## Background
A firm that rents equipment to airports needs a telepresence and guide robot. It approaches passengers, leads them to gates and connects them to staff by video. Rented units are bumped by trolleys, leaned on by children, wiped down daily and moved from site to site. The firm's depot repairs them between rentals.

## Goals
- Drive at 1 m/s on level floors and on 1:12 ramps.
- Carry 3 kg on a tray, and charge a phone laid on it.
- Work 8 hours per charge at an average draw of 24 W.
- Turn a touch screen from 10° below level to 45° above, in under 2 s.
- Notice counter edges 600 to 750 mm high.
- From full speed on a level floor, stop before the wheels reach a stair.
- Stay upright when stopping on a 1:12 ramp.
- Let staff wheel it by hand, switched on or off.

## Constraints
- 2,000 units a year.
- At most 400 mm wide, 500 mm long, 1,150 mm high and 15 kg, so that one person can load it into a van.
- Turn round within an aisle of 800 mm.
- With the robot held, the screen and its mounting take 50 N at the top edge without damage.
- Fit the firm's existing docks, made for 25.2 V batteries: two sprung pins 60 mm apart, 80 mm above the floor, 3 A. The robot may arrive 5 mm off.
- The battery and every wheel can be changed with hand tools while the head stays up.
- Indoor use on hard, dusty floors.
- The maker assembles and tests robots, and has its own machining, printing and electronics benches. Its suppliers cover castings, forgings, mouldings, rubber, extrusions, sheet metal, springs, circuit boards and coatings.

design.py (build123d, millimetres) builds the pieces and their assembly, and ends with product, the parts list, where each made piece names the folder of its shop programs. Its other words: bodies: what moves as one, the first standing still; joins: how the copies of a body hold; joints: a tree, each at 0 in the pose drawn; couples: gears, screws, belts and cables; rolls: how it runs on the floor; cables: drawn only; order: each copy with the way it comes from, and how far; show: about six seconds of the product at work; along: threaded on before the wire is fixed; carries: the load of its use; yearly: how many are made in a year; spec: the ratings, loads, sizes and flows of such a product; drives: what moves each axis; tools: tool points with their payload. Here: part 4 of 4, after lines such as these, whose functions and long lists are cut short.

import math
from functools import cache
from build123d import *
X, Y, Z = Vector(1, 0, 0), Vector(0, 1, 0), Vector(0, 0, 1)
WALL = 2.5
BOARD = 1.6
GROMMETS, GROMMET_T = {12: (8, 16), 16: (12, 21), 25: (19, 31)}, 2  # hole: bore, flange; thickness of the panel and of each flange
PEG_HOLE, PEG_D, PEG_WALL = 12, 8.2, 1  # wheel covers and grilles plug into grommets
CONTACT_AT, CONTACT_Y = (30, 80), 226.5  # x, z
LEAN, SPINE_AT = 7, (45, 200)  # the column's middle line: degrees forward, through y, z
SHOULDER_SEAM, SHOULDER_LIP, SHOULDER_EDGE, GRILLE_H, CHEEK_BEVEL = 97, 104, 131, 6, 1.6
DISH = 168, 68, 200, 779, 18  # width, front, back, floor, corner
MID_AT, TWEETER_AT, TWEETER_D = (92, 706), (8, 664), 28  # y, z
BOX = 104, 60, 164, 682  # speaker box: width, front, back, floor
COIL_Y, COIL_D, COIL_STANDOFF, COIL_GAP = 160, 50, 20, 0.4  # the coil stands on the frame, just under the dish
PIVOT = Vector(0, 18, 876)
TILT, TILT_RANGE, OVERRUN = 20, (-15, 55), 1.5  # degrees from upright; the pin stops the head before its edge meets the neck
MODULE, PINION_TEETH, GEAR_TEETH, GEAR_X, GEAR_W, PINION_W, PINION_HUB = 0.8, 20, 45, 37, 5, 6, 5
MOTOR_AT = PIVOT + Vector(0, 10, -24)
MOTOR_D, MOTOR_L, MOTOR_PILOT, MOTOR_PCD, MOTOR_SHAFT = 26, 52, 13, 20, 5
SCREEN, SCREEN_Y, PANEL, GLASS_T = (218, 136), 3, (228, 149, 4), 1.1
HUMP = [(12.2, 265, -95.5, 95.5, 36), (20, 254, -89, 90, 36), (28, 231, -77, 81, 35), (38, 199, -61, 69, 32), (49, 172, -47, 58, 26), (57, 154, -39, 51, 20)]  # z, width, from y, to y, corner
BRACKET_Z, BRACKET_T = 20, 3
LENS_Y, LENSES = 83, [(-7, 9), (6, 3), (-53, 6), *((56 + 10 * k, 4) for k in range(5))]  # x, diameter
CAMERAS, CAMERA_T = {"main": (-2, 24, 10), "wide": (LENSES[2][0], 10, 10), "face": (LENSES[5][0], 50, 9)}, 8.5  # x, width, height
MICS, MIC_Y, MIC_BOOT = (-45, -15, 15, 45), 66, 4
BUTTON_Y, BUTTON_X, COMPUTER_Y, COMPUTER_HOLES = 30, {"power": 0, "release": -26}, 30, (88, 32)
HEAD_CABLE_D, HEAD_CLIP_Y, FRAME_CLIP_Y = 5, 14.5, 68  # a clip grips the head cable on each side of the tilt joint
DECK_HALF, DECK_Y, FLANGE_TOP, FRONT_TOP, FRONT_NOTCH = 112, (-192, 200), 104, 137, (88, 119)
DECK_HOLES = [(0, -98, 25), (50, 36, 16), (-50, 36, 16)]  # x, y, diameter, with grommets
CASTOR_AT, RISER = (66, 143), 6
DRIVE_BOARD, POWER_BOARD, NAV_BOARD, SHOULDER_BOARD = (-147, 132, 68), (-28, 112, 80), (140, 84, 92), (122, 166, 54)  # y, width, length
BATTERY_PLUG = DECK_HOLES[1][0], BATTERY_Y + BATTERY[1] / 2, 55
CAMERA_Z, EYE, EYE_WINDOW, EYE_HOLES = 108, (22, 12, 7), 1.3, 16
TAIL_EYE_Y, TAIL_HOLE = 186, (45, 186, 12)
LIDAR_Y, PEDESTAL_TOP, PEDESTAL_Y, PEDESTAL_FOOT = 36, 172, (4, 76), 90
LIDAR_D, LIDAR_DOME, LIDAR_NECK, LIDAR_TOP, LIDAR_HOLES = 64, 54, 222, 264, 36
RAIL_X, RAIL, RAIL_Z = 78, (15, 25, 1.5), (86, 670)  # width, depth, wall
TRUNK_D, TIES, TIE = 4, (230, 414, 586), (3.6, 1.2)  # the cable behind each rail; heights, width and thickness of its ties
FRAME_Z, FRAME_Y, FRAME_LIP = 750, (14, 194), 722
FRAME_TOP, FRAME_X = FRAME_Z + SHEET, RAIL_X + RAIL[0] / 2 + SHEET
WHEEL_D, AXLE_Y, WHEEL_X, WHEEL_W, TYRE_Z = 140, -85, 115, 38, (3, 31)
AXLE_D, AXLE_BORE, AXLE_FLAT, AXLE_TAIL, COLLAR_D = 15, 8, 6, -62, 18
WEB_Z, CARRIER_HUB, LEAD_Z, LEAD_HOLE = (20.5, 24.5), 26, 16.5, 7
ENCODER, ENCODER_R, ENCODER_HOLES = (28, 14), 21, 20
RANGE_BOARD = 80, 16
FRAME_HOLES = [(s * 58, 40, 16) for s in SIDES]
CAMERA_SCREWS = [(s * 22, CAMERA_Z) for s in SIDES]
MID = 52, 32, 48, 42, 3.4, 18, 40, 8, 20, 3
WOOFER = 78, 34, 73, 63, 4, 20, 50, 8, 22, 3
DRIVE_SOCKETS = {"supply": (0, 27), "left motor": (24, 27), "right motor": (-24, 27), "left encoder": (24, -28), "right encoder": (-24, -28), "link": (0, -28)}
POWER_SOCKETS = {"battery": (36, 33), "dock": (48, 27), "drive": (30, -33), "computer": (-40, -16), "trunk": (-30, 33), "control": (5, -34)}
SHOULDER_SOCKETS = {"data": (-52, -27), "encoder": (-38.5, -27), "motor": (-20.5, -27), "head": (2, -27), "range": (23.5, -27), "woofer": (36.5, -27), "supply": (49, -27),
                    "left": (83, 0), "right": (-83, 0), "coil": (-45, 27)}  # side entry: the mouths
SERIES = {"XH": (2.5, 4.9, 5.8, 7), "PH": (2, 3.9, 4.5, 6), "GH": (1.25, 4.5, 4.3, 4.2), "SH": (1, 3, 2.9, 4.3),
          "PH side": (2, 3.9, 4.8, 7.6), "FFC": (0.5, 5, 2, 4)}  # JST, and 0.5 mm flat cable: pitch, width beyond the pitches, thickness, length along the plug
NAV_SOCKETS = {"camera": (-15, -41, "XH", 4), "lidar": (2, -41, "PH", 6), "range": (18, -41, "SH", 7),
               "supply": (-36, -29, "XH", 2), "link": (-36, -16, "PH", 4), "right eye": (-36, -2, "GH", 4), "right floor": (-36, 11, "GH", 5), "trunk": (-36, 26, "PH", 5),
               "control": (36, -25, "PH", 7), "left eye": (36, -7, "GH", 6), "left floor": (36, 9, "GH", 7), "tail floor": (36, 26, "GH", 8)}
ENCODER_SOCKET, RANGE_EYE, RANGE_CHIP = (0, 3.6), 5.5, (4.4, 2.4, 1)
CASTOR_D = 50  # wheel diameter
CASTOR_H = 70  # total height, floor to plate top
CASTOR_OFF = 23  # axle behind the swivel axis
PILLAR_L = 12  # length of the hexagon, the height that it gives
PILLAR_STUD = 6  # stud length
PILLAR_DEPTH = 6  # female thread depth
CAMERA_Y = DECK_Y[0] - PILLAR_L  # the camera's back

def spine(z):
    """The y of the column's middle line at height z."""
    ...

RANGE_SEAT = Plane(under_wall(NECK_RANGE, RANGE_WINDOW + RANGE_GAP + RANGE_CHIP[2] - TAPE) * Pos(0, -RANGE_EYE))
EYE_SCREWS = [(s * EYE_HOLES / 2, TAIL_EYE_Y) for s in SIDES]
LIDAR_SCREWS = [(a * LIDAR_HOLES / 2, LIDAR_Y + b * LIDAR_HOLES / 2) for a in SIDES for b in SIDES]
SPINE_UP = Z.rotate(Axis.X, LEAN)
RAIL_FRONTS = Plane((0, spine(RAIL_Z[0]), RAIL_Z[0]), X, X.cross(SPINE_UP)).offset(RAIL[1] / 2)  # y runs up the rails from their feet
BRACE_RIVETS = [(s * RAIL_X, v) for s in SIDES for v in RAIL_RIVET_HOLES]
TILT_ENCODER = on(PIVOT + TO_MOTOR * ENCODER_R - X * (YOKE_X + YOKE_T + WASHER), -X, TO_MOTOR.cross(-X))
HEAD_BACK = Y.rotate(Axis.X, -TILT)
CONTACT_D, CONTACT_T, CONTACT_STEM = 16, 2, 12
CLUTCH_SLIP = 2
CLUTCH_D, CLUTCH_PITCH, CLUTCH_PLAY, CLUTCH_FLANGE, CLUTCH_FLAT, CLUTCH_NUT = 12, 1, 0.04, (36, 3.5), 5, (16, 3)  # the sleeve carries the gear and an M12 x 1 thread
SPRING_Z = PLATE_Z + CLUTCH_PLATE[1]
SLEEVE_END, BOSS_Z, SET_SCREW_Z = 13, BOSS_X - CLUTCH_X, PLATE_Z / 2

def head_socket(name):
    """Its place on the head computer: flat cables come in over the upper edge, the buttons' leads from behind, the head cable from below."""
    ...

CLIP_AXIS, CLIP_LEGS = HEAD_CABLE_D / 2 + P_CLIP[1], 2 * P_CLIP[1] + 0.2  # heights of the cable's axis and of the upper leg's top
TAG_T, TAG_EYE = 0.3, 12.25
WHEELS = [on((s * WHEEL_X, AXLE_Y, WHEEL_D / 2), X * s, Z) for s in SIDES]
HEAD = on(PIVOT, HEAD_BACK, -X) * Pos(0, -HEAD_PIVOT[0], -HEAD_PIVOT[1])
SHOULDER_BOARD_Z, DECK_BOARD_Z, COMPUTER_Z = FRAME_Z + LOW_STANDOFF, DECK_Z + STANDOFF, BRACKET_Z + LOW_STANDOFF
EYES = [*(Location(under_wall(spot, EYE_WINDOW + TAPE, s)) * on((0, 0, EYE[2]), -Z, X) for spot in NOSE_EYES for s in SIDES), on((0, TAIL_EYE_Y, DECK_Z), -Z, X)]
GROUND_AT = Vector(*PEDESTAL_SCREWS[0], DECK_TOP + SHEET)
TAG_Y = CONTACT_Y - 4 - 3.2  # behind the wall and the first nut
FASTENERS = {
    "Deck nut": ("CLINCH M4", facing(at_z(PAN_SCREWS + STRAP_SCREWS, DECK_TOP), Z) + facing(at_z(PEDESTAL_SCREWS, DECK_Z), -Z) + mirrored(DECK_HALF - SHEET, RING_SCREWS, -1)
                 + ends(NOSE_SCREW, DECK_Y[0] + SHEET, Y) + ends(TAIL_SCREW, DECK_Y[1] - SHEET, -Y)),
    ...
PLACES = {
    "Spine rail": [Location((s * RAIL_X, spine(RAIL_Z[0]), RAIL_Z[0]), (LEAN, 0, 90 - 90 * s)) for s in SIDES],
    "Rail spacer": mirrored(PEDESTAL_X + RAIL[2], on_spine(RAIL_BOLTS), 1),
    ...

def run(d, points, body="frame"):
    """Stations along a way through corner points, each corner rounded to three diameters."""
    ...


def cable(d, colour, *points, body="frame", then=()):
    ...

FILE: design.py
def within(place, *points):
    return [(place * Pos(p)).position for p in points]


def plug(board, sockets, name, z):
    """A deck board's socket, or the point at height z over it."""
    return Vector(sockets[name][0], board[0] + sockets[name][1], z)


def down_to(x, y, z):
    return [(x, y, z), (x, y, DECK_BOARD_Z + BOARD)]


def drive_plug(name, z):
    return down_to(*plug(DRIVE_BOARD, DRIVE_SOCKETS, name, z))


def power_plug(name, z):
    return down_to(*plug(POWER_BOARD, POWER_SOCKETS, name, z))


def nav_plug(name, z):
    over = plug(NAV_BOARD, NAV_SOCKETS, name, z)
    return [over, Vector(over.X, over.Y, DECK_BOARD_Z + BOARD + 1.5)]


def head_plug(name, out):
    """From a point that far out from a socket of the head computer to the socket's floor, in the head's frame."""
    return within(Pos(0, COMPUTER_Y, COMPUTER_Z) * head_socket(name), (0, 0, out), (0, 0, 1.5))


def shoulder_plug(name, out):
    """From inside a side-entry socket to a point that far in front of its mouth."""
    x, y = SHOULDER_SOCKETS[name]
    way = X * math.copysign(1, x) if abs(x) == SHOULDER_BOARD[1] / 2 else Y * math.copysign(1, y)
    mouth = Vector(x, SHOULDER_BOARD[0] + y, CABLE_Z)
    return [mouth - way * 3, mouth + way * out]


def wheel_leads(k, side, s):
    """Phases and encoder leave through the axle, and rise through the deck to the drive board."""
    place, hole, axle = WHEELS[k], DECK_HOLES[0][1], WHEEL_D / 2
    lane, web = s * 1.3, WEB_Z[0] - 1.4  # they lie on the carrier's web, clear of the turning hub
    phases = within(place, (38.5, lane, 9.3), (30, lane, 9.3), (24, lane, web), (0, lane, LEAD_Z + 0.3), (0, lane, AXLE_TAIL - 28))
    plug_r = ENCODER_R + ENCODER_SOCKET[1]
    encoder = within(place, (-3, plug_r, LEAD_Z), (19, plug_r + 1.5, LEAD_Z), (24, -lane, web), (0, -lane, LEAD_Z + 0.3), (0, -lane, AXLE_TAIL - 28))
    return [cable(2.6, "blue", *phases, (2.2 * s, hole - 2, axle), (2.2 * s, hole - 2, 108), *drive_plug(f"{side} motor", 108)),
            cable(2.4, "grey", *encoder, (2.2 * s, hole + 2, axle), (2.2 * s, hole + 2, 116), *drive_plug(f"{side} encoder", 116))]


def trunk(s, name):
    """Up one leg of the column behind its rail, and through the frame to the shoulder board."""
    x, y, _ = FRAME_HOLES[0]
    behind_rail = [(s * RAIL_X, spine(z) + (RAIL[1] + TRUNK_D) / 2 / math.cos(math.radians(LEAN)), z) for z in (165, RAIL_Z[1] + 4)]
    return [(s * RAIL_X, 88, 135), *behind_rail, (s * (x + 1.5), y - 2, 715), (s * (x + 1.5), y - 2, CABLE_Z), *shoulder_plug(name, 20)[::-1]]


def twin(*points, start=None, end=None, body="frame"):
    """A red and a black lead side by side; at a loudspeaker they spread along start or end to its two tags."""
    leads = []
    for k, colour in ((1, "red"), (-1, "black")):
        way = [Vector(p) + Vector(0.55, 0.55, 0.55) * k for p in points]
        for index, spread in ((0, start), (-1, end)):
            if spread:
                way[index] = Vector(points[index]) + spread * TAG_PITCH / 2 * k
        leads.append(cable(1.3, colour, *way, body=body))
    return leads


def speaker_leads(s, side):
    x, (y, z) = s * (SHOULDER_EDGE - MID[5] - 1.5), MID_AT
    tags, inward = z - 23, s * (SHOULDER_EDGE - MID[5] - 12)
    loop = [*shoulder_plug(side, 18), (x, 150, CABLE_Z - 20), (x, 150, tags + 22), (x, 116, tags - 14), (x, y, tags - 14)]  # slack to plug in with the cheek held off
    return [*twin(*loop, (x, y, tags), end=Y),
            *twin((x, y, tags), (inward, y, tags), (inward, y, TWEETER_AT[1]), (inward, *TWEETER_AT), (s * (SHOULDER_EDGE - WALL - 10), *TWEETER_AT), start=Y)]


def eye_leads(s, side):
    """From the nose window's sensors, over the chassis' front flange and under the pedestal."""
    leads = []
    for eye, name, x, z in zip(EYES[s < 0:4:2], ("eye", "floor"), (57, 62), (127, 131)):
        back, out = within(eye, (0, 0, 0), (0, 0, -5 if name == "eye" else -9))
        leads.append(cable(1.5, "grey", back, out, (s * x, out.Y + 2, z), (s * x, 78, z), *nav_plug(f"{side} {name}", z)))
    return leads


def range_plug(k, *drops):
    """From the socket on a range board's back, down along the board."""
    return within(PLACES["Range board"][k], *((0, 2 - RANGE_BOARD[1] / 2 - drop, -1.6) for drop in (0, *drops)))


def head_lead(d, *points):
    return cable(d, "brown", *within(HEAD, *points), body="head")


def flat_lead(name, *start):
    """Between the microphones' boots to its socket."""
    x, y, _ = start[-1]
    return head_lead(0.5, *start, (x, y, FLEX_Z), (x, MIC_Y - 6, FLEX_Z), *head_plug(name, 8))


def camera_lead(name, x):
    return flat_lead(name, (x, LENS_Y - 4.5, 7), (x, 74.5, 7))


def button_leads(name, s, reach):
    """A loop of 150 in the cover, which comes 120 off before its plugs must be drawn."""
    x, z = BUTTON_X[name], HUMP[-1][0] - 15
    loop = [(x + 4 * s, BUTTON_Y, z), (x + 20 * s, BUTTON_Y + 17, z + 2), (s * reach, BUTTON_Y + 17, z + 2), (s * reach, BUTTON_Y - 18, z + 2), (s * 54, BUTTON_Y - 18, z + 2)]
    return twin(*within(HEAD, *loop, *head_plug(name, 16)), body="head")


def head_cable():
    """Through the clip on the frame, in a bow that gives the 14 which a full nod takes, past the shaft's sleeve, and through the clip in the head."""
    x, low, lane = SHOULDER_SOCKETS["head"][0], FRAME_TOP + CLIP_AXIS, BRACKET_Z - CLIP_AXIS
    near, floor = head_plug("head", 14)
    return cable(HEAD_CABLE_D, "black", *shoulder_plug("head", 4), (x, FRAME_CLIP_Y + 8, low), (x, 42, low), (0, 38, 800), (19, 27, 822), (0, PIVOT.Y - 6.5, 843), (0, PIVOT.Y - 9.5, 868),
                 then=run(HEAD_CABLE_D, within(HEAD, (0, -1, lane), (0, HEAD_CLIP_Y + 9, lane), near, floor), "head"))


CABLE_Z, FLEX_Z = SHOULDER_BOARD_Z + BOARD + 2.9, COMPUTER_Z + BOARD + SERIES["FFC"][2] / 2
TILT_PLUG = (TILT_ENCODER * Pos(*ENCODER_SOCKET, BOARD + 1)).position
WOOFER_HOLE, WOOFER_TAGS, TAG_PITCH = BOX[1] + 9, BOX[3] + WOOFER[5] + 1.5, 6

# Rails
#   25.2 V   battery (21 to 29.4 V, 15 A, own protection and thermistor) > XT30 plugs (15 A) > 15 A fuse > gauge's shunt > main MOSFET (50 A), all on the power board;
#            the dock charges it ahead of that MOSFET, through a 4 A fuse and a diode
#   drive lead, VH plugs (10 A), each core with its own fuse: motors 10 A, through a second 50 A MOSFET; the drive board's logic 1 A; the brake relays' coils 0.5 A, straight from the pack
#   3 V        release cell > step-up on the power board > the same coils, four of 0.4 W, while the release button is held in and the pack's protection has cut out
#   12 V 5 A   power board > left trunk, VH plugs > shoulder board: tilt motor 1.0 A peak, amplifiers 1.4, charging coil 1.0 (2 A fuse, XH plug),
#              head computer and display 0.9 (1.5 A fuse, PH plug): 4.3 A with all at work
#   5 V 3 A    power board > 3 A fuse > navigation computer > lidar, path camera and proximity sensors
#   3.3 V      on the power, drive and shoulder boards: timers, gauge, controllers, encoders, Hall and range sensors; the drive board makes its gates' 12 V from the motors' rail
# Switching on, off and stopping
#   the latching power button grounds the RUN line: two cores of the head cable > shoulder board > left trunk > power board, with no software between
#   button in: the main MOSFET and the tilt motor's MOSFET conduct. GO also needs the navigation computer's heartbeat, at least every 0.05 s
#   without GO the drive board brakes to rest at BRAKING. A timer drops ARMED 0.8 s later whatever it does, and a watchdog on the drive board within 0.05 s if its controller stops: the wheels lose their supply, gate supply and enables,
#   the first brake relays load the windings with resistors, and after another second the second ones short them
#   button out: the tilt motor loses its supply at once; the heartbeat holds the main MOSFET until the computers have shut down, and then only the charge path is live
#   the release button, held in, opens all four relays, with the robot on or off, so that it can be wheeled by hand
# Drivers and inputs
#   wheel motors, 2.8 A, 5 A peak: one DRV8312 bridge each on the drive board (comparators on its shunts chop it at 0.96 A, which gives BRAKING), VH plugs (10 A), 3 x 0.5 mm2 PTFE through the axle;
#   a current loop on three shunts a wheel and the rail's volts holds their braking to BRAKING
#   wheel encoders: SPI of the drive board, through the axle; the drive board takes its orders over the link from the navigation computer, and stays alive in a stop
#   tilt motor, 0.5 A, 1 A peak, with its Hall sensors: DRV8312 on the shoulder board (limit 1.4 A), PH plug (2 A); tilt encoder and the neck's range board: shoulder board
#   battery volts, current and charge (INA226), dock contact and button: control cable from the power board to the navigation computer
#   lidar with its motor, path camera, five proximity sensors and the base's range board: navigation computer
#   loudspeakers: two class-D TPA3110D2 on the shoulder board, limited to 5 W a channel, with their own signal return from the head; each tweeter hangs on its midrange
#   display, cameras and microphones: head computer, which reaches the navigation computer over the eleven-core head cable and the right trunk
CABLES = [
    cable(5, "red", Vector(BATTERY_PLUG) - Y * 2, (*DECK_HOLES[1][:2], BATTERY_PLUG[2]), (*DECK_HOLES[1][:2], 115), *power_plug("battery", 115)),
    *(cable(2, colour, *((s * (CONTACT_AT[0] + TAG_EYE), y, z) for y, z in ((TAG_Y - TAG_T, CONTACT_AT[1]), (206, CONTACT_AT[1]), (206, 111), (86, 111))), (30 + 2 * s, 46, 123),
            *((x + 2 * s, y, z) for x, y, z in power_plug("dock", 123))) for s, colour in ((1, "red"), (-1, "black"))),
    cable(2, "green", *((x + 4, y, z) for x, y, z in power_plug("battery", 104)[::-1]), (40, -12, 104), (GROUND_AT.X, -12, 104),
          *((GROUND_AT.X, GROUND_AT.Y - TAG_EYE, z) for z in (104, GROUND_AT.Z + TAG_T))),  # ties the chassis to ground
    cable(5, "red", *power_plug("drive", 112)[::-1], *drive_plug("supply", 112)),
    cable(3, "red", *power_plug("computer", 104)[::-1], *nav_plug("supply", 104)),
    cable(3, "yellow", *power_plug("control", 116)[::-1], *nav_plug("control", 116)),
    cable(2.4, "grey", *drive_plug("link", 122)[::-1], *nav_plug("link", 122)),
    *(lead for k, side, s in ((0, "left", 1), (1, "right", -1)) for lead in (*wheel_leads(k, side, s), *eye_leads(s, side), *speaker_leads(s, side))),
    cable(1.5, "grey", (EYE[0] / 2, TAIL_EYE_Y, 71), (*TAIL_HOLE[:2], 71), (*TAIL_HOLE[:2], 102), *nav_plug("tail floor", 102)),
    cable(2, "black", (0, CAMERA_Y, CAMERA_Z), (0, DECK_Y[0] + 11, CAMERA_Z), (0, DECK_Y[0] + 11, 128), *nav_plug("camera", 128)),
    cable(3, "black", (0, LIDAR_Y, PEDESTAL_TOP), (0, LIDAR_Y, 142), *nav_plug("lidar", 142)),
    cable(3, "grey", *range_plug(0, 22), (5, -100, 152), *nav_plug("range", 152)),
    cable(TRUNK_D, "red", *power_plug("trunk", 135)[::-1], (52, 88, 135), *trunk(1, "supply")),
    cable(TRUNK_D, "black", *nav_plug("trunk", 135)[::-1], *trunk(-1, "data")),
    *twin(*shoulder_plug("woofer", 30), (FRAME_HOLES[0][0] - 3.5, FRAME_HOLES[0][1] + 1, CABLE_Z), (FRAME_HOLES[0][0] - 3.5, FRAME_HOLES[0][1] + 1, 666),
          (0, WOOFER_HOLE, 666), (0, WOOFER_HOLE, WOOFER_TAGS), (0, WOOFER_HOLE + 12, WOOFER_TAGS), end=X),
    *twin(*shoulder_plug("coil", 11), (-15, COIL_Y, CABLE_Z), (-15, COIL_Y, FRAME_Z + COIL_STANDOFF)),
    cable(3, "grey", *shoulder_plug("range", 89), (SHOULDER_SOCKETS["range"][0], 6, 735), (0, 4, 718), (0, 0, 697), *range_plug(1, 15)[::-1]),
    cable(3.4, "black", *shoulder_plug("motor", 24), (-7, 44, CABLE_Z), (-7, 44, 816), (-18, MOTOR_AT.Y, 832), (-18, MOTOR_AT.Y, MOTOR_AT.Z - MOTOR_D / 2)),
    cable(2.4, "grey", *shoulder_plug("encoder", 24), (-46, 44, CABLE_Z), (-46, 44, 820), (-46, TILT_PLUG.Y, 838), (-46, TILT_PLUG.Y, TILT_PLUG.Z), TILT_PLUG),
    head_cable(),
    flat_lead("display", (-30, 74, GLASS_T + PANEL[2])), flat_lead("microphones", (26, MIC_Y - 3, BRACKET_Z + BRACKET_T + 2)),
    camera_lead("main", CAMERAS["main"][0]), camera_lead("wide", LENSES[2][0]), camera_lead("face", LENSES[3][0]),
    *button_leads("power", 1, 70), *button_leads("release", -1, 78),  # printed tracks join their sockets to the head cable's
]

# ---------------------------------------------------------------- The product


def named(name, *numbers):
    return [f"{name}-{k}" for k in numbers or range(1, len(FASTENERS[name][1]) + 1)]


def put(names, way=None, travel=None, **more):
    step = {"put": [n if n[0] == "@" or n[-1].isdigit() else f"{n}-1" for n in ([names] if isinstance(names, str) else names)], **more}
    return {**step, "from": [round(v, 5) for v in way], "travel": travel} if way else step


def fasten(name, *numbers):
    """Steps that drive these fasteners, those of one direction together."""
    spec, places = FASTENERS[name]
    travel, ways = (float(spec.split("x")[1]) if "x" in spec else 1) + 3, {}
    for copy in named(name, *numbers):
        way = Plane(places[int(copy.rpartition("-")[2]) - 1]).z_dir * (-1 if spec.startswith("STANDOFF") else 1)
        ways.setdefault(tuple(round(v, 5) for v in way), []).append(copy)
    return [put(group, way, travel) for way, group in ways.items()]


def aside(name, steps, way=None, travel=None, **more):
    return [{"group": name, "steps": steps}, put("@" + name, way, travel, **more)]


def wheel_steps(k, out):
    two, bearing = (2 * k - 1, 2 * k), lambda n: [f"Wheel bearing inner-{n}", f"Wheel bearing outer-{n}"]
    return [put(f"Axle-{k}"), put(f"Lead bush-{k}", Z, 10), put(f"Drive pin-{k}", -Z, 12), put(f"Stator carrier-{k}", out, 40), put([f"Wheel stator-{k}", *named("End winding", *two)], -out, 100),
            put(named("Encoder washer", *two), -out, 20), put(f"Encoder board-{k}", -out, 20), *fasten("Encoder screw", *two),
            *aside(f"drum {k}", [put(f"Wheel drum-{k}"), put(bearing(2 * k), -out, 40), put(f"Wheel rotor-{k}", -out, 40)], out, 50),
            *aside(f"shield {k}", [put(f"End shield-{k}"), put(bearing(2 * k - 1), out, 20), put(f"Wheel magnet-{k}", out, 20)], -out, 90),
            *fasten("Shield screw", *range(6 * k - 5, 6 * k + 1)), put(f"Tyre-{k}", out, 40), put(f"Axle clamp-{k}", -Z, 20)]


def rail_steps(k, out):
    first = 4 * k - 3
    return [put(f"Spine rail-{k}"), *fasten("Rail nut", 2 * k - 1, 2 * k), put(named("Rail pin", first, first + 1), out, 25), put(named("Rail pin", first + 2, first + 3), -out, 25),
            put(named("Rail spacer", *range(first, first + 4)), out, 20)]


def yoke_steps(k, name, out):
    return [put(name), *fasten("Yoke nut", 2 * k - 1, 2 * k), put([f"Tilt bearing outer-{k}", f"Tilt bearing inner-{k}"], out, 15)]


def speaker(name, k):
    return [f"{name} {part}-{k}" for part in ("frame", "magnet", "cone", "terminals")]


def grommets(k, out):
    return put(named("Peg grommet", *range(3 * k - 2, 3 * k + 1)), out, 10)


def cheek_steps(k, name, out):
    return [put(name), grommets(k + 2, out), put(f"Tweeter-{k}", -out, 50), put(speaker("Midrange", k), out, 45), *fasten("Speaker screw", *range(4 * k - 3, 4 * k + 1))]


TILT_DRIVE = [
    *yoke_steps(1, "Yoke left", X), put(["Gearmotor", "Gearmotor shaft"], -X, 40), *fasten("Motor screw"),
    *aside("gear", [put("Tilt shaft"), put("Clutch hub", X, 45), *fasten("Gear set screw"), put("Stop pin", X, 20),
                    *(put(name, X, 40) for name in ("Clutch lining-1", "Tilt gear", "Clutch lining-2", "Clutch plate", "Disc spring", "Clutch nut"))], X, 120),
    put("Tilt pinion", X, 25), *fasten("Pinion set screw"), put("Shaft sleeve", -X, 100),
    *aside("right yoke", [*yoke_steps(2, "Yoke right", -X), put(named("Encoder washer", 5, 6), -X, 10), put("Encoder board-3", -X, 10), *fasten("Encoder screw", 5, 6)], -X, 60),
    put("Wave washer", -X, 45), put("Shaft clip", HEAD_BACK, 15), put("Tilt magnet", -X, 45), put("Head hub-1", X, 20), put("Head hub-2", -X, 20), *fasten("Hub set screw")]
ORDER = [
    put("Chassis"), *fasten("Deck nut"), *fasten("Castor nut"), *fasten("Deck standoff"), put(["Motor grommet", "Tail grommet", *named("Deck grommet", 1, 2)], Z, 10), put("Nose grommet", Y, 8),
    *(step for k in (1, 2) for step in aside(f"plate {k}", [put(f"Clamp plate-{k}"), *fasten("Clamp nut", *range(4 * k - 3, 4 * k + 1))], Z, 30)),
    *aside("left wheel", wheel_steps(1, X), -Z, 100), *aside("right wheel", wheel_steps(2, -X), -Z, 100), *fasten("Clamp screw"),
    put(named("Castor riser", 1, 2), -Z, 20), *(put([f"Castor {part}-{k}" for part in ("plate", "fork", "wheel")], -Z, 30) for k in (1, 2)), *fasten("Castor screw"),
    put("Proximity sensor-5", -Z, 20), *fasten("Sensor screw"),
    *aside("camera", [put("Path camera"), put(named("Camera standoff", 1, 2), Y, 10), put("Camera boot", -Y, 10)], -Y, 20), *fasten("Camera screw"),
    put(["Drive board", "Power board", "Navigation computer"], Z, 60), *fasten("Board screw", *range(1, 13)), put("Release cell", Z, 40),
    put("Battery pad", -Z, 20), put("Battery", -Z, 80), put("Battery strap", -Z, 80), *fasten("Strap screw"),
    *aside("pedestal", [put("Lidar pedestal"), *fasten("Pedestal nut"), put(["Lidar", "Lidar turret"], Z, 20), *fasten("Lidar screw")], Z, 80),
    put("Solder tag-3", Z, 10), *fasten("Pedestal screw"),
    *aside("left rail", rail_steps(1, X), path=[[8, 0, 0], [0, 0, 120]]), *aside("right rail", rail_steps(2, -X), path=[[-8, 0, 0], [0, 0, 120]]), *fasten("Lower rail bolt"),
    *aside("frame", [put("Shoulder frame"), *fasten("Frame nut"), *fasten("Clip nut", 1), *fasten("Frame standoff"), *fasten("Coil standoff"), put(named("Deck grommet", 3, 4), Z, 10),
                     put("Shoulder board", Z, 20), *fasten("Board screw", 13, 14, 15, 16), put("Charging coil", Z, 20), *fasten("Coil screw"), put("Cable clip-1", Z, 20), *fasten("Clip screw", 1),
                     *aside("tilt drive", TILT_DRIVE, Z, 30), *fasten("Yoke screw")], SPINE_UP, 100),
    *fasten("Upper rail bolt"), put("Spine brace", RAIL_FRONTS.z_dir, 40),
    *(put([f"Rivet body-{k}", f"Rivet mandrel-{k}"], RAIL_FRONTS.z_dir, 15) for k in range(1, len(BRACE_RIVETS) + 1)), put(named("Cable tie", *range(1, 7)), in_place="tied"),
    *aside("front", [put("Body front"), *aside("window", [put("Nose window"), *(put(f"Proximity sensor-{k}", Y, 35) for k in (1, 2, 3, 4))], Y, 280)], -Y, 300),
    *fasten("Nose screw"),
    *aside("rear", [put("Body rear"), put(named("Charging contact", 1, 2), Y, 20), put(named("Contact nut", 1, 2), -Y, 15),
                    put(named("Solder tag", 1, 2), -Y, 15), put(named("Contact nut", 3, 4), -Y, 15)], Y, 260), *fasten("Tail screw"), *fasten("Column screw"),
    *aside("insert", [put("Base insert"), put("Range board-1", -Z, 20)], path=[[0, 0, 88], [0, -260, 0]]), put("Window liner", -Y, 120),
    *aside("left ring", [put("Base ring left"), grommets(1, X)], X, 60), *aside("right ring", [put("Base ring right"), grommets(2, -X)], -X, 60), *fasten("Ring screw"),
    put("Wheel cover left", X, 30), put("Wheel cover right", -X, 30),
    put("Chest", -Y, 130), *fasten("Chest screw"),
    *aside("woofer", [put("Speaker box"), put("Box gasket", Z, 10), put(speaker("Woofer", 1), -Z, 45), *fasten("Woofer screw")], path=[[0, 0, -8], [0, 160, 0]]), *fasten("Box screw"),
    put("Shoulder back", Y, 200), put(named("Back screw"), -Z, 200),
    *aside("neck", [put("Neck front"), put("Range board-2", RANGE_SEAT.z_dir, 20)], -Y, 100), put("Neck rear", path=[[0, 15, 0], [0, 0, 8], [0, 50, 0]]), *fasten("Neck screw"),
    put("Tray", Z, 160), *fasten("Tray screw"), put("Tray mat", Z, 30),
    *aside("left cheek", cheek_steps(1, "Cheek left", X), X, 60), *aside("right cheek", cheek_steps(2, "Cheek right", -X), -X, 60), *fasten("Cheek screw"), put("Grille left", X, 20), put("Grille right", -X, 20),
    *aside("bracket", [put("Screen bracket"), *fasten("Bracket standoff"), *fasten("Clip nut", 2), put(named("Heat pad", 1, 2), HEAD_BACK, 20),
                       put(["Head computer", "Microphone array"], HEAD_BACK, 20), *fasten("Computer screw")], -HEAD_BACK, 60), *fasten("Hub screw"),
    put("Cable clip-2", -HEAD_BACK, 20), *fasten("Clip screw", 2),  # the head cable is plugged in through the bracket's window
    *aside("face", [put("Head frame"), put(["Main camera", "Wide camera", "Face camera"], -HEAD_BACK, 20), put("Glass tape", -HEAD_BACK, 20), put(["Touch glass", "Display panel"], -HEAD_BACK, 20)], -HEAD_BACK, 60), *fasten("Bracket screw"),
    *aside("cover", [put("Head cover"), put(["Power button", "Release button"], HEAD_BACK, 25), put(named("Button nut", 1, 2), -HEAD_BACK, 60)], path=[list(HEAD_BACK * 60), [0, 200, 100]]), *fasten("Cover screw"),
    put("Belly pan", -Z, 90), *fasten("Pan screw"),  # the battery is plugged in last, just before its pan goes on
]

GREY, CHARCOAL, DARK, BLACK = "#626166 paint", "#38393d paint", "#3c3c40 plastic", "#141416 plastic"


def made(material, finish, *names, **more):
    return {n: {"folder": n.lower().replace(" ", "_"), "material": material, "finish": finish, **more} for n in names}


def bought(what, material, finish, grams, **more):
    return {"bought": what, "material": material, "finish": finish, "grams": grams, **more}


def thread(d, pitch, start, way, length, male=False):
    return {"male": male, "d": d, "pitch": pitch, "from": list(start), "to": list(Vector(start) + way * length)}


def loudspeaker(name, what, grams):
    parts = (("frame", "zinc steel", "zinc steel"), ("magnet", "hard ferrite", "black ferrite"), ("cone", "paper", "black paper"), ("terminals", "tinned brass on fibre board", "tin"))
    return {f"{name} {part}": bought(what, material, finish, g, **({"flexible": True} if part == "cone" else {})) for (part, material, finish), g in zip(parts, grams)}


HUB_MOTOR = "frameless outer-rotor brushless motor 113 x 15, 24 V 50 W, 3.5 N m, 2.8 A, 5 A peak"
GEARMOTOR = "brushless planetary gear motor 26 mm, 120:1, 12 V 6 W, 25 rpm, 0.7 N m, 1.4 N m peak, 5 mm shaft in ball bearings, 150 N radial, Hall sensors"
LIDAR = "360 degree lidar 64 mm with brushless turret motor, 5 V 2 W"
CASTOR = "swivel castor, top plate 60 x 60, 50 x 20 rubber, 40 kg"
RIVET = "ISO 15977 blind rivet 4 x 8, aluminium, set in a stack of 3"
DISPLAY = "10.1 inch IPS touch display 2560 x 1600 with cover glass, 4 W"
PIECES = {
    **made("PC-ABS", GREY, "Body front", "Body rear", "Base ring left", "Base ring right", "Tray", "Shoulder back", "Cheek left", "Cheek right"),
    **made("PC-ABS", CHARCOAL, "Chest"),
    **made("PC-ABS", DARK, "Wheel cover left", "Wheel cover right"),
    **made("PC-ABS", BLACK, "Grille left", "Grille right", "Head frame", "Head cover"),
    **made("ABS", BLACK, "Belly pan", "Speaker box"),
    **made("PC", BLACK, "Nose window", "Base insert", "Window liner", "Neck front", "Neck rear"),
    **made("steel DC01", "zinc steel", "Chassis", "Lidar pedestal"),
    **made("aluminium 5052-H32", "aluminium", "Shoulder frame", "Yoke left", "Yoke right", "Screen bracket", "Battery strap", "Castor riser", "Spine brace", "Clamp plate"),
    **made("aluminium 6063-T6", "aluminium", "Spine rail", "Rail spacer"),
    **made("aluminium 6061-T6", "aluminium", "Axle clamp", "Stator carrier"),
    **made("aluminium A380", "aluminium", "Wheel drum", "End shield"),
    **made("stainless steel 303", "stainless steel", "Axle", "Tilt pinion"),
    **made("alloy steel 42CrMo4", "blackened steel", "Tilt shaft", "Head hub"),
    **made("alloy steel 42CrMo4", "blackened steel", "Clutch hub", threads=[thread(CLUTCH_D, CLUTCH_PITCH, (0, 0, SLEEVE_END), -Z, SLEEVE_END - SPRING_Z, True)]),
    **made("stainless steel 304", "stainless steel", "Clutch plate"),
    **made("brass C360", "brass", "Tilt gear"),
    **made("brass C360", "nickel", "Charging contact", threads=[thread(4, 0.7, (0, 0, -2.5), -Z, CONTACT_STEM - 2.5, True)]),
    **made("TPU", "#505054 plastic", "Tyre"),
    **made("foam", "black foam", "Battery pad", "Box gasket", "Glass tape", "Camera boot"),
    **made("silicone", "#2a2a2c rubber", "Tray mat"),
    **made("FR4", "green", "Power board", "Drive board", "Shoulder board", "Encoder board", "Range board"),
    "Wheel stator": bought(HUB_MOTOR, "laminated silicon steel", "steel", 400),
    "End winding": bought(HUB_MOTOR, "copper", "copper", 75),
    "Wheel rotor": bought(HUB_MOTOR, "steel ring with neodymium magnets", "nickel", 240),
    "Wheel bearing inner": {"bought": "BEARING 6002"}, "Wheel bearing outer": {"bought": "BEARING 6002"},
    "Wheel magnet": bought("encoder ring magnet 42 x 36 x 3, ten poles, neodymium", "neodymium", "nickel", 8),
    "Tilt magnet": bought("encoder ring magnet 28 x 6 x 4, magnetised across, neodymium", "neodymium", "nickel", 18),
    "Castor plate": bought(CASTOR, "zinc steel", "zinc steel", 86), "Castor fork": bought(CASTOR, "zinc steel", "zinc steel", 93), "Castor wheel": bought(CASTOR, "rubber", "grey", 33),
    "Battery": bought("lithium-ion battery pack 7S3P 18650, 25.2 V 7.8 Ah, 15 A, with protection board, thermistor, fuse and XT30 socket", "PC-ABS V0", "#27407a plastic", 1100),
    "Release cell": bought("lithium cell CR123A, 3 V 1.5 Ah, in a holder for circuit boards", "pa66", "black plastic", 22),
    "Navigation computer": bought("single-board computer with heat sink and inertial sensor, 5 V 6 W", "FR4 and aluminium", "aluminium", 130),
    "Head computer": bought("six-core computer module with heat sink, Wi-Fi, Bluetooth and printed antennas, 12 V 5 W", "FR4 and aluminium", "green", 60),
    "Heat pad": bought("thermal gap pad 24 x 30 x 3.5, 3 W/m K, adhesive on one side", "silicone", "grey rubber", 7),
    "Path camera": bought("infrared depth camera module 80 x 18, 5 V 1.5 W", "aluminium", "black", 35, threads=[thread(3, 0.5, (x, 0, 0), Z, PILLAR_STUD + 1) for x, _ in CAMERA_SCREWS]),
    "Camera standoff": bought("male-female hexagon standoff M3 x 12 + 6, 5.5 across flats, brass", "brass", "brass", 2.67,
                              threads=[thread(3, 0.5, (0, 0, -0.75), -Z, PILLAR_STUD - 0.75, True), thread(3, 0.5, (0, 0, PILLAR_L), -Z, PILLAR_DEPTH)]),
    "Face camera": bought("infrared depth camera module 50 x 9, 5 V 1 W", "PC", "#30343c plastic", 8),
    "Main camera": bought("13 MP colour camera module", "PC", "#30343c plastic", 3), "Wide camera": bought("5 MP wide-angle camera module", "PC", "#30343c plastic", 1),
    "Microphone array": bought("four-microphone array with rubber boots", "FR4", "black", 6),
    "Proximity sensor": bought("infrared time-of-flight proximity sensor module, 8 x 8 zones over 45 degrees, 5 V", "PC", "black plastic", 3,
                               threads=[thread(2, 0.4, (x, 0, 0), Z, 6) for x, _ in EYE_SCREWS]),
    "Lidar": bought(LIDAR, "PC", "#3a3a3e plastic", 105, threads=[thread(3, 0.5, (x, y - LIDAR_Y, PEDESTAL_TOP), Z, 6) for x, y in LIDAR_SCREWS]),
    "Lidar turret": bought(LIDAR, "PC", "#0c0c0e plastic", 45),
    "Touch glass": bought(DISPLAY, "glass", "#0c0e14 glass", 52), "Display panel": bought(DISPLAY, "glass", "#17708f glass", 215),
    **{f"{name} button": bought(f"panel push button 12 mm, {kind}, 36 V 2 A", "stainless steel", "stainless steel", 7, threads=[thread(12, 0.75, (0, 0, 0), -Z, 12, True)])
       for name, kind in (("Power", "latching"), ("Release", "momentary"))},
    "Button nut": bought("panel nut M12 x 0.75", "brass", "nickel", 1, threads=[thread(12, 0.75, (0, 0, 0), Z, 2.5)]),
    "Charging coil": bought("Qi charging coil 50 mm with ferrite, on its controller board, 12 V 10 W", "copper", "copper", 32),
    **loudspeaker("Midrange", "full-range loudspeaker 52 x 52 x 32, 8 ohm, 5 W", (67, 37, 1.4, 0.4)),
    **loudspeaker("Woofer", "full-range loudspeaker 78 x 78 x 34, 8 ohm, 10 W", (112, 62, 3, 0.5)),
    "Tweeter": bought("dome tweeter 28 mm with series capacitor, 8 ohm 3 W", "ABS", "black plastic", 12),
    "Gearmotor": bought(GEARMOTOR, "steel", "steel", 135, threads=[thread(2, 0.4, X.rotate(Axis.Z, a) * MOTOR_PCD / 2, -Z, 5) for a in (0, 120, 240)]),
    "Gearmotor shaft": bought(GEARMOTOR, "steel", "steel", 3),
    "Clutch lining": bought("friction washer 24 x 12.2 x 0.5, friction 0.3", "resin-bonded fibre", "#5a4630 plastic", 0.3),
    "Disc spring": bought("disc spring DIN 2093 C, 25 x 12.2 x 0.7, 600 N", "spring steel 51CrV4", "blackened steel", 2.05, flexible=True),
    "Clutch nut": bought("slotted round panel nut M12x1, 16 wide, 3 thick, brass", "brass", "nickel", 2.4, threads=[thread(CLUTCH_D, CLUTCH_PITCH, (0, 0, 0), Z, CLUTCH_NUT[1])]),
    "Tilt bearing outer": bought("flanged ball bearing F626 6 x 19 x 6", "bearing steel 100Cr6", "steel", 7), "Tilt bearing inner": bought("flanged ball bearing F626 6 x 19 x 6", "bearing steel 100Cr6", "steel", 2),
    **{f"{name} grommet": bought(f"rubber grommet for a {d} mm hole, {d} x {GROMMETS[d][0]}, 2 mm panel", "rubber", "black rubber", grams, flexible=True)
       for name, d, grams in (("Motor", 25, 2.9), ("Deck", 16, 1.4), ("Nose", 12, 0.95), ("Tail", 12, 0.95), ("Peg", PEG_HOLE, 0.95))},
    "Cable tie": bought("cable tie 3.6 x 140, nylon, 180 N", "pa66", "black plastic", 0.7, flexible=True),
    "Cable clip": bought("nylon P-clip 5 mm, 10 wide, M4, black", "pa6", "black plastic", 0.6, flexible=True),
    "Shaft sleeve": bought("nylon sleeve 8 x 6.2, 50 long", "PA6", "white plastic", 1.1),
    "Rivet body": bought(RIVET, "aluminium AlMg3.5", "aluminium", 0.33, set=True), "Rivet mandrel": bought(RIVET, "mild steel", "zinc steel", 0.37),
    "Solder tag": bought("solder tag M4, straight", "brass, tinned", "tin", 0.15),
    "Stop pin": bought("hardened dowel pin 3 m6 x 8, steel, ISO 8734", "hardened steel, 60 HRC", "steel", 0.44),
    "Rail pin": bought("hardened dowel pin 4 m6 x 20, steel, ISO 8734", "hardened steel, 60 HRC", "steel", 1.97),
    "Drive pin": bought("hardened dowel pin 3 m6 x 8, steel, ISO 8734", "hardened steel, 60 HRC", "steel", 0.44),
    "Lead bush": bought("nylon cable bush for a 7 mm hole, 4 mm long", "PA6", "white plastic", 0.1),
    "Encoder washer": {"bought": "NYLON M3"}, "Wave washer": {"bought": "DIN137 M6"}, "Shaft clip": {"bought": "DIN6799 5"},
    "Contact nut": {"bought": "ISO4032 M4"},
    **{name: {"bought": spec} for name, (spec, _) in FASTENERS.items()},
}
PIECES["Nose screw"]["finish"] = "stainless steel"


def joined(how, host, *names):
    return [[n, host, how] for n in names]


JOINS = [
    *joined("press", "Chassis-1", *named("Deck nut"), *named("Castor nut"), *named("Deck standoff")), *joined("press", "Lidar pedestal-1", *named("Pedestal nut")),
    *joined("press", "Shoulder frame-1", *named("Frame nut"), "Clip nut-1", *named("Frame standoff"), *named("Coil standoff")), *joined("press", "Screen bracket-1", "Clip nut-2", *named("Bracket standoff")),
    *joined("press", "Yoke left-1", *named("Yoke nut", 1, 2), "Tilt bearing outer-1"), *joined("press", "Yoke right-1", *named("Yoke nut", 3, 4), "Tilt bearing outer-2"),
    *(join for k in (1, 2) for join in (
        *joined("press", f"Spine rail-{k}", *named("Rail nut", 2 * k - 1, 2 * k), *named("Rail pin", *range(4 * k - 3, 4 * k + 1))),
        *joined("press", f"Clamp plate-{k}", *named("Clamp nut", *range(4 * k - 3, 4 * k + 1))),
        *joined("glue", f"Spine rail-{k}", *named("Rail spacer", *range(4 * k - 3, 4 * k + 1))),
        *joined("press", f"Axle-{k}", f"Stator carrier-{k}", f"Drive pin-{k}"), [f"Wheel stator-{k}", f"Stator carrier-{k}", "glue"], [f"Lead bush-{k}", f"Axle-{k}", "glue"],
        [f"Wheel bearing outer-{2 * k}", f"Wheel drum-{k}", "press"], [f"Wheel bearing outer-{2 * k - 1}", f"End shield-{k}", "press"],
        *joined("glue", f"Wheel drum-{k}", f"Wheel rotor-{k}", f"Tyre-{k}"), [f"Wheel magnet-{k}", f"End shield-{k}", "glue"])),
    *([f"Rivet mandrel-{k}", f"Rivet body-{k}", "crimp"] for k in range(1, len(BRACE_RIVETS) + 1)),  # setting closes the body on the mandrel's stub
    ["Stop pin-1", "Clutch hub-1", "press"], *joined("snap", "Body front-1", "Base insert-1", "Window liner-1"), ["Range board-1", "Base insert-1", "glue"], ["Range board-2", "Neck front-1", "glue"],
    ["Tilt magnet-1", "Tilt shaft-1", "glue"], ["Tray mat-1", "Tray-1", "rests"], ["Clutch nut-1", "Clutch hub-1", "glue"],  # thread-locking compound keeps the clutch's setting
    *(join for k, side in ((1, "left"), (2, "right")) for join in (
        *joined("press", f"Wheel cover {side}-1", *named("Peg grommet", *range(3 * k - 2, 3 * k + 1))), *joined("press", f"Grille {side}-1", *named("Peg grommet", *range(3 * k + 4, 3 * k + 7))),
        *joined("tie", f"Spine rail-{k}", *named("Cable tie", *range(3 * k - 2, 3 * k + 1))))),
    *joined("glue", "Nose window-1", "Body front-1", *named("Proximity sensor", 1, 2, 3, 4)), ["Camera boot-1", "Path camera-1", "glue"],
    ["Battery pad-1", "Chassis-1", "glue"], ["Box gasket-1", "Speaker box-1", "glue"], ["Release cell-1", "Power board-1", "glue"],
    ["Tweeter-1", "Cheek left-1", "glue"], ["Tweeter-2", "Cheek right-1", "glue"],
    ["Touch glass-1", "Glass tape-1", "glue"], *joined("glue", "Head frame-1", "Glass tape-1", "Main camera-1", "Wide camera-1", "Face camera-1"), *joined("glue", "Screen bracket-1", "Microphone array-1", *named("Heat pad", 1, 2)),
]
HEAD_PIECES = ["Head frame", "Head cover", "Screen bracket", "Touch glass", "Display panel", "Head computer", "Main camera", "Wide camera", "Face camera", "Microphone array", "Power button",
               "Release button", "Tilt shaft", "Tilt gear", "Stop pin", "Wave washer", "Shaft clip", "Tilt magnet", "Glass tape", "Clutch hub", "Clutch plate", "Disc spring", "Clutch nut"]
SIDE_NAMES = ((1, "left", 1), (2, "right", -1))
WHEEL_SPEED = 820  # degrees a second: 1 m/s; it reverses, onto the dock, at a fifth of that
# On the level a stop from 1 m/s takes 0.26 m at most, with 3 kg, and 0.05 more after a lost heartbeat: short of the 0.33 that the floor sensors look ahead.
# If the drive board itself dies, the resistors take 0.34 to 0.40 m, and the watchdog 0.05 before them. Shorted windings let the dead robot creep down a 1:12 ramp at 4 cm/s.
BRAKING = 1.2  # N m a wheel at most, by the current loop or by the resistors: the castors stay down

product = {
    "name": "Temi telepresence and guide robot",
    "yearly": 2000,
    "pieces": PIECES,
    "bodies": {
        "frame": ["Chassis-1"],
        **{f"{side} wheel": [*(f"{n}-{k}" for n in ("Wheel drum", "End shield", "Tyre", "Wheel rotor", "Wheel magnet")), *named("Wheel bearing outer", 2 * k - 1, 2 * k),
                             *named("Shield screw", *range(6 * k - 5, 6 * k + 1))] for k, side, _ in SIDE_NAMES},
        **{f"{side} castor": [f"Castor fork-{k}"] for k, side, _ in SIDE_NAMES},
        **{f"{side} castor wheel": [f"Castor wheel-{k}"] for k, side, _ in SIDE_NAMES},
        "lidar": ["Lidar turret-1"],
        "pinion": ["Tilt pinion-1", "Gearmotor shaft-1", "Pinion set screw-1"],
        "head": [*(f"{n}-1" for n in HEAD_PIECES), *(c for n in ("Head hub", "Tilt bearing inner", "Clutch lining", "Heat pad", "Button nut") for c in named(n, 1, 2)),
                 "Cable clip-2", "Clip nut-2", "Clip screw-2",
                 *(c for n in ("Gear set screw", "Hub set screw", "Hub screw", "Computer screw", "Bracket screw", "Cover screw", "Bracket standoff") for c in named(n))],
    },
    "joins": JOINS,

    "joints": [
        *({"name": f"{side} wheel", "type": "hinge", "on": "frame", "moves": f"{side} wheel", "at": [s * (WHEEL_X + sum(TYRE_Z) / 2), AXLE_Y, WHEEL_D / 2], "axis": [1, 0, 0]} for _, side, s in SIDE_NAMES),
        *({"name": f"{side} swivel", "type": "hinge", "on": "frame", "moves": f"{side} castor", "at": [s * CASTOR_AT[0], CASTOR_AT[1], CASTOR_H], "axis": [0, 0, 1]} for _, side, s in SIDE_NAMES),
        *({"name": f"{side} castor wheel", "type": "hinge", "on": f"{side} castor", "moves": f"{side} castor wheel", "at": [s * CASTOR_AT[0], CASTOR_AT[1] + CASTOR_OFF, CASTOR_D / 2], "axis": [1, 0, 0]}
          for _, side, s in SIDE_NAMES),
        {"name": "lidar", "type": "hinge", "on": "frame", "moves": "lidar", "at": [0, LIDAR_Y, LIDAR_NECK], "axis": [0, 0, 1]},
        {"name": "tilt", "type": "hinge", "on": "frame", "moves": "head", "at": list(PIVOT), "axis": [-1, 0, 0], "range": [a - TILT for a in TILT_RANGE]},
        {"name": "pinion", "type": "hinge", "on": "frame", "moves": "pinion", "at": list(MOTOR_AT + X * GEAR_X), "axis": [-1, 0, 0]},
    ],
    "couples": [{"follows": "pinion", "drive": "tilt", "ratio": -GEAR_TEETH / PINION_TEETH, "between": ["Tilt pinion-1", "Tilt gear-1"]}],
    "drives": [
        *({"joint": f"{side} wheel", "by": [f"Wheel stator-{k}", f"Wheel rotor-{k}"], "rated": BRAKING, "peak": BRAKING, "braking": BRAKING, "speed": WHEEL_SPEED} for k, side, _ in SIDE_NAMES),
        {"joint": "tilt", "by": ["Gearmotor-1", "Gearmotor shaft-1"], "rated": 1.5, "peak": CLUTCH_SLIP, "speed": 60},
        {"joint": "lidar", "by": ["Lidar-1", "Lidar turret-1"], "rated": 0.005, "peak": 0.01, "speed": 3600},
    ],
    "rolls": {"along": [0, -1, 0], "wheels": [[f"{side} {what}", f"{copy}-{k}"] for k, side, _ in SIDE_NAMES for what, copy in (("wheel", "Tyre"), ("castor wheel", "Castor wheel"))]},
    "tools": [{"on": "Tray mat-1", "at": [0, (DISH[1] + DISH[2]) / 2, DISH[3] + 1.5], "payload_kg": 3}],
    "carries": [{"on": ["Tray mat-1"], "newtons": 30}],
    "cables": CABLES,
    "order": ORDER,
    "show": [{"move": {"roll": 450, "lidar": 720}, "seconds": 2}, {"move": {"tilt": 35, "lidar": 1080}, "seconds": 1}, {"move": {"tilt": -35, "lidar": 1620}, "seconds": 1.5},
             {"move": {"tilt": 0, "lidar": 1800}, "seconds": 0.7}, {"move": {"roll": 750, "lidar": 2160}, "seconds": 1.3}],
    "spec": {"size": [350, 450, 1000], "grams": 12000, "volts": 25.2, "watts": 24, "run_hours": 8, "loads": [{"joint": "tilt", "newton_metres": 6}]},  # 50 N on the screen's top edge, borne by the stops
}
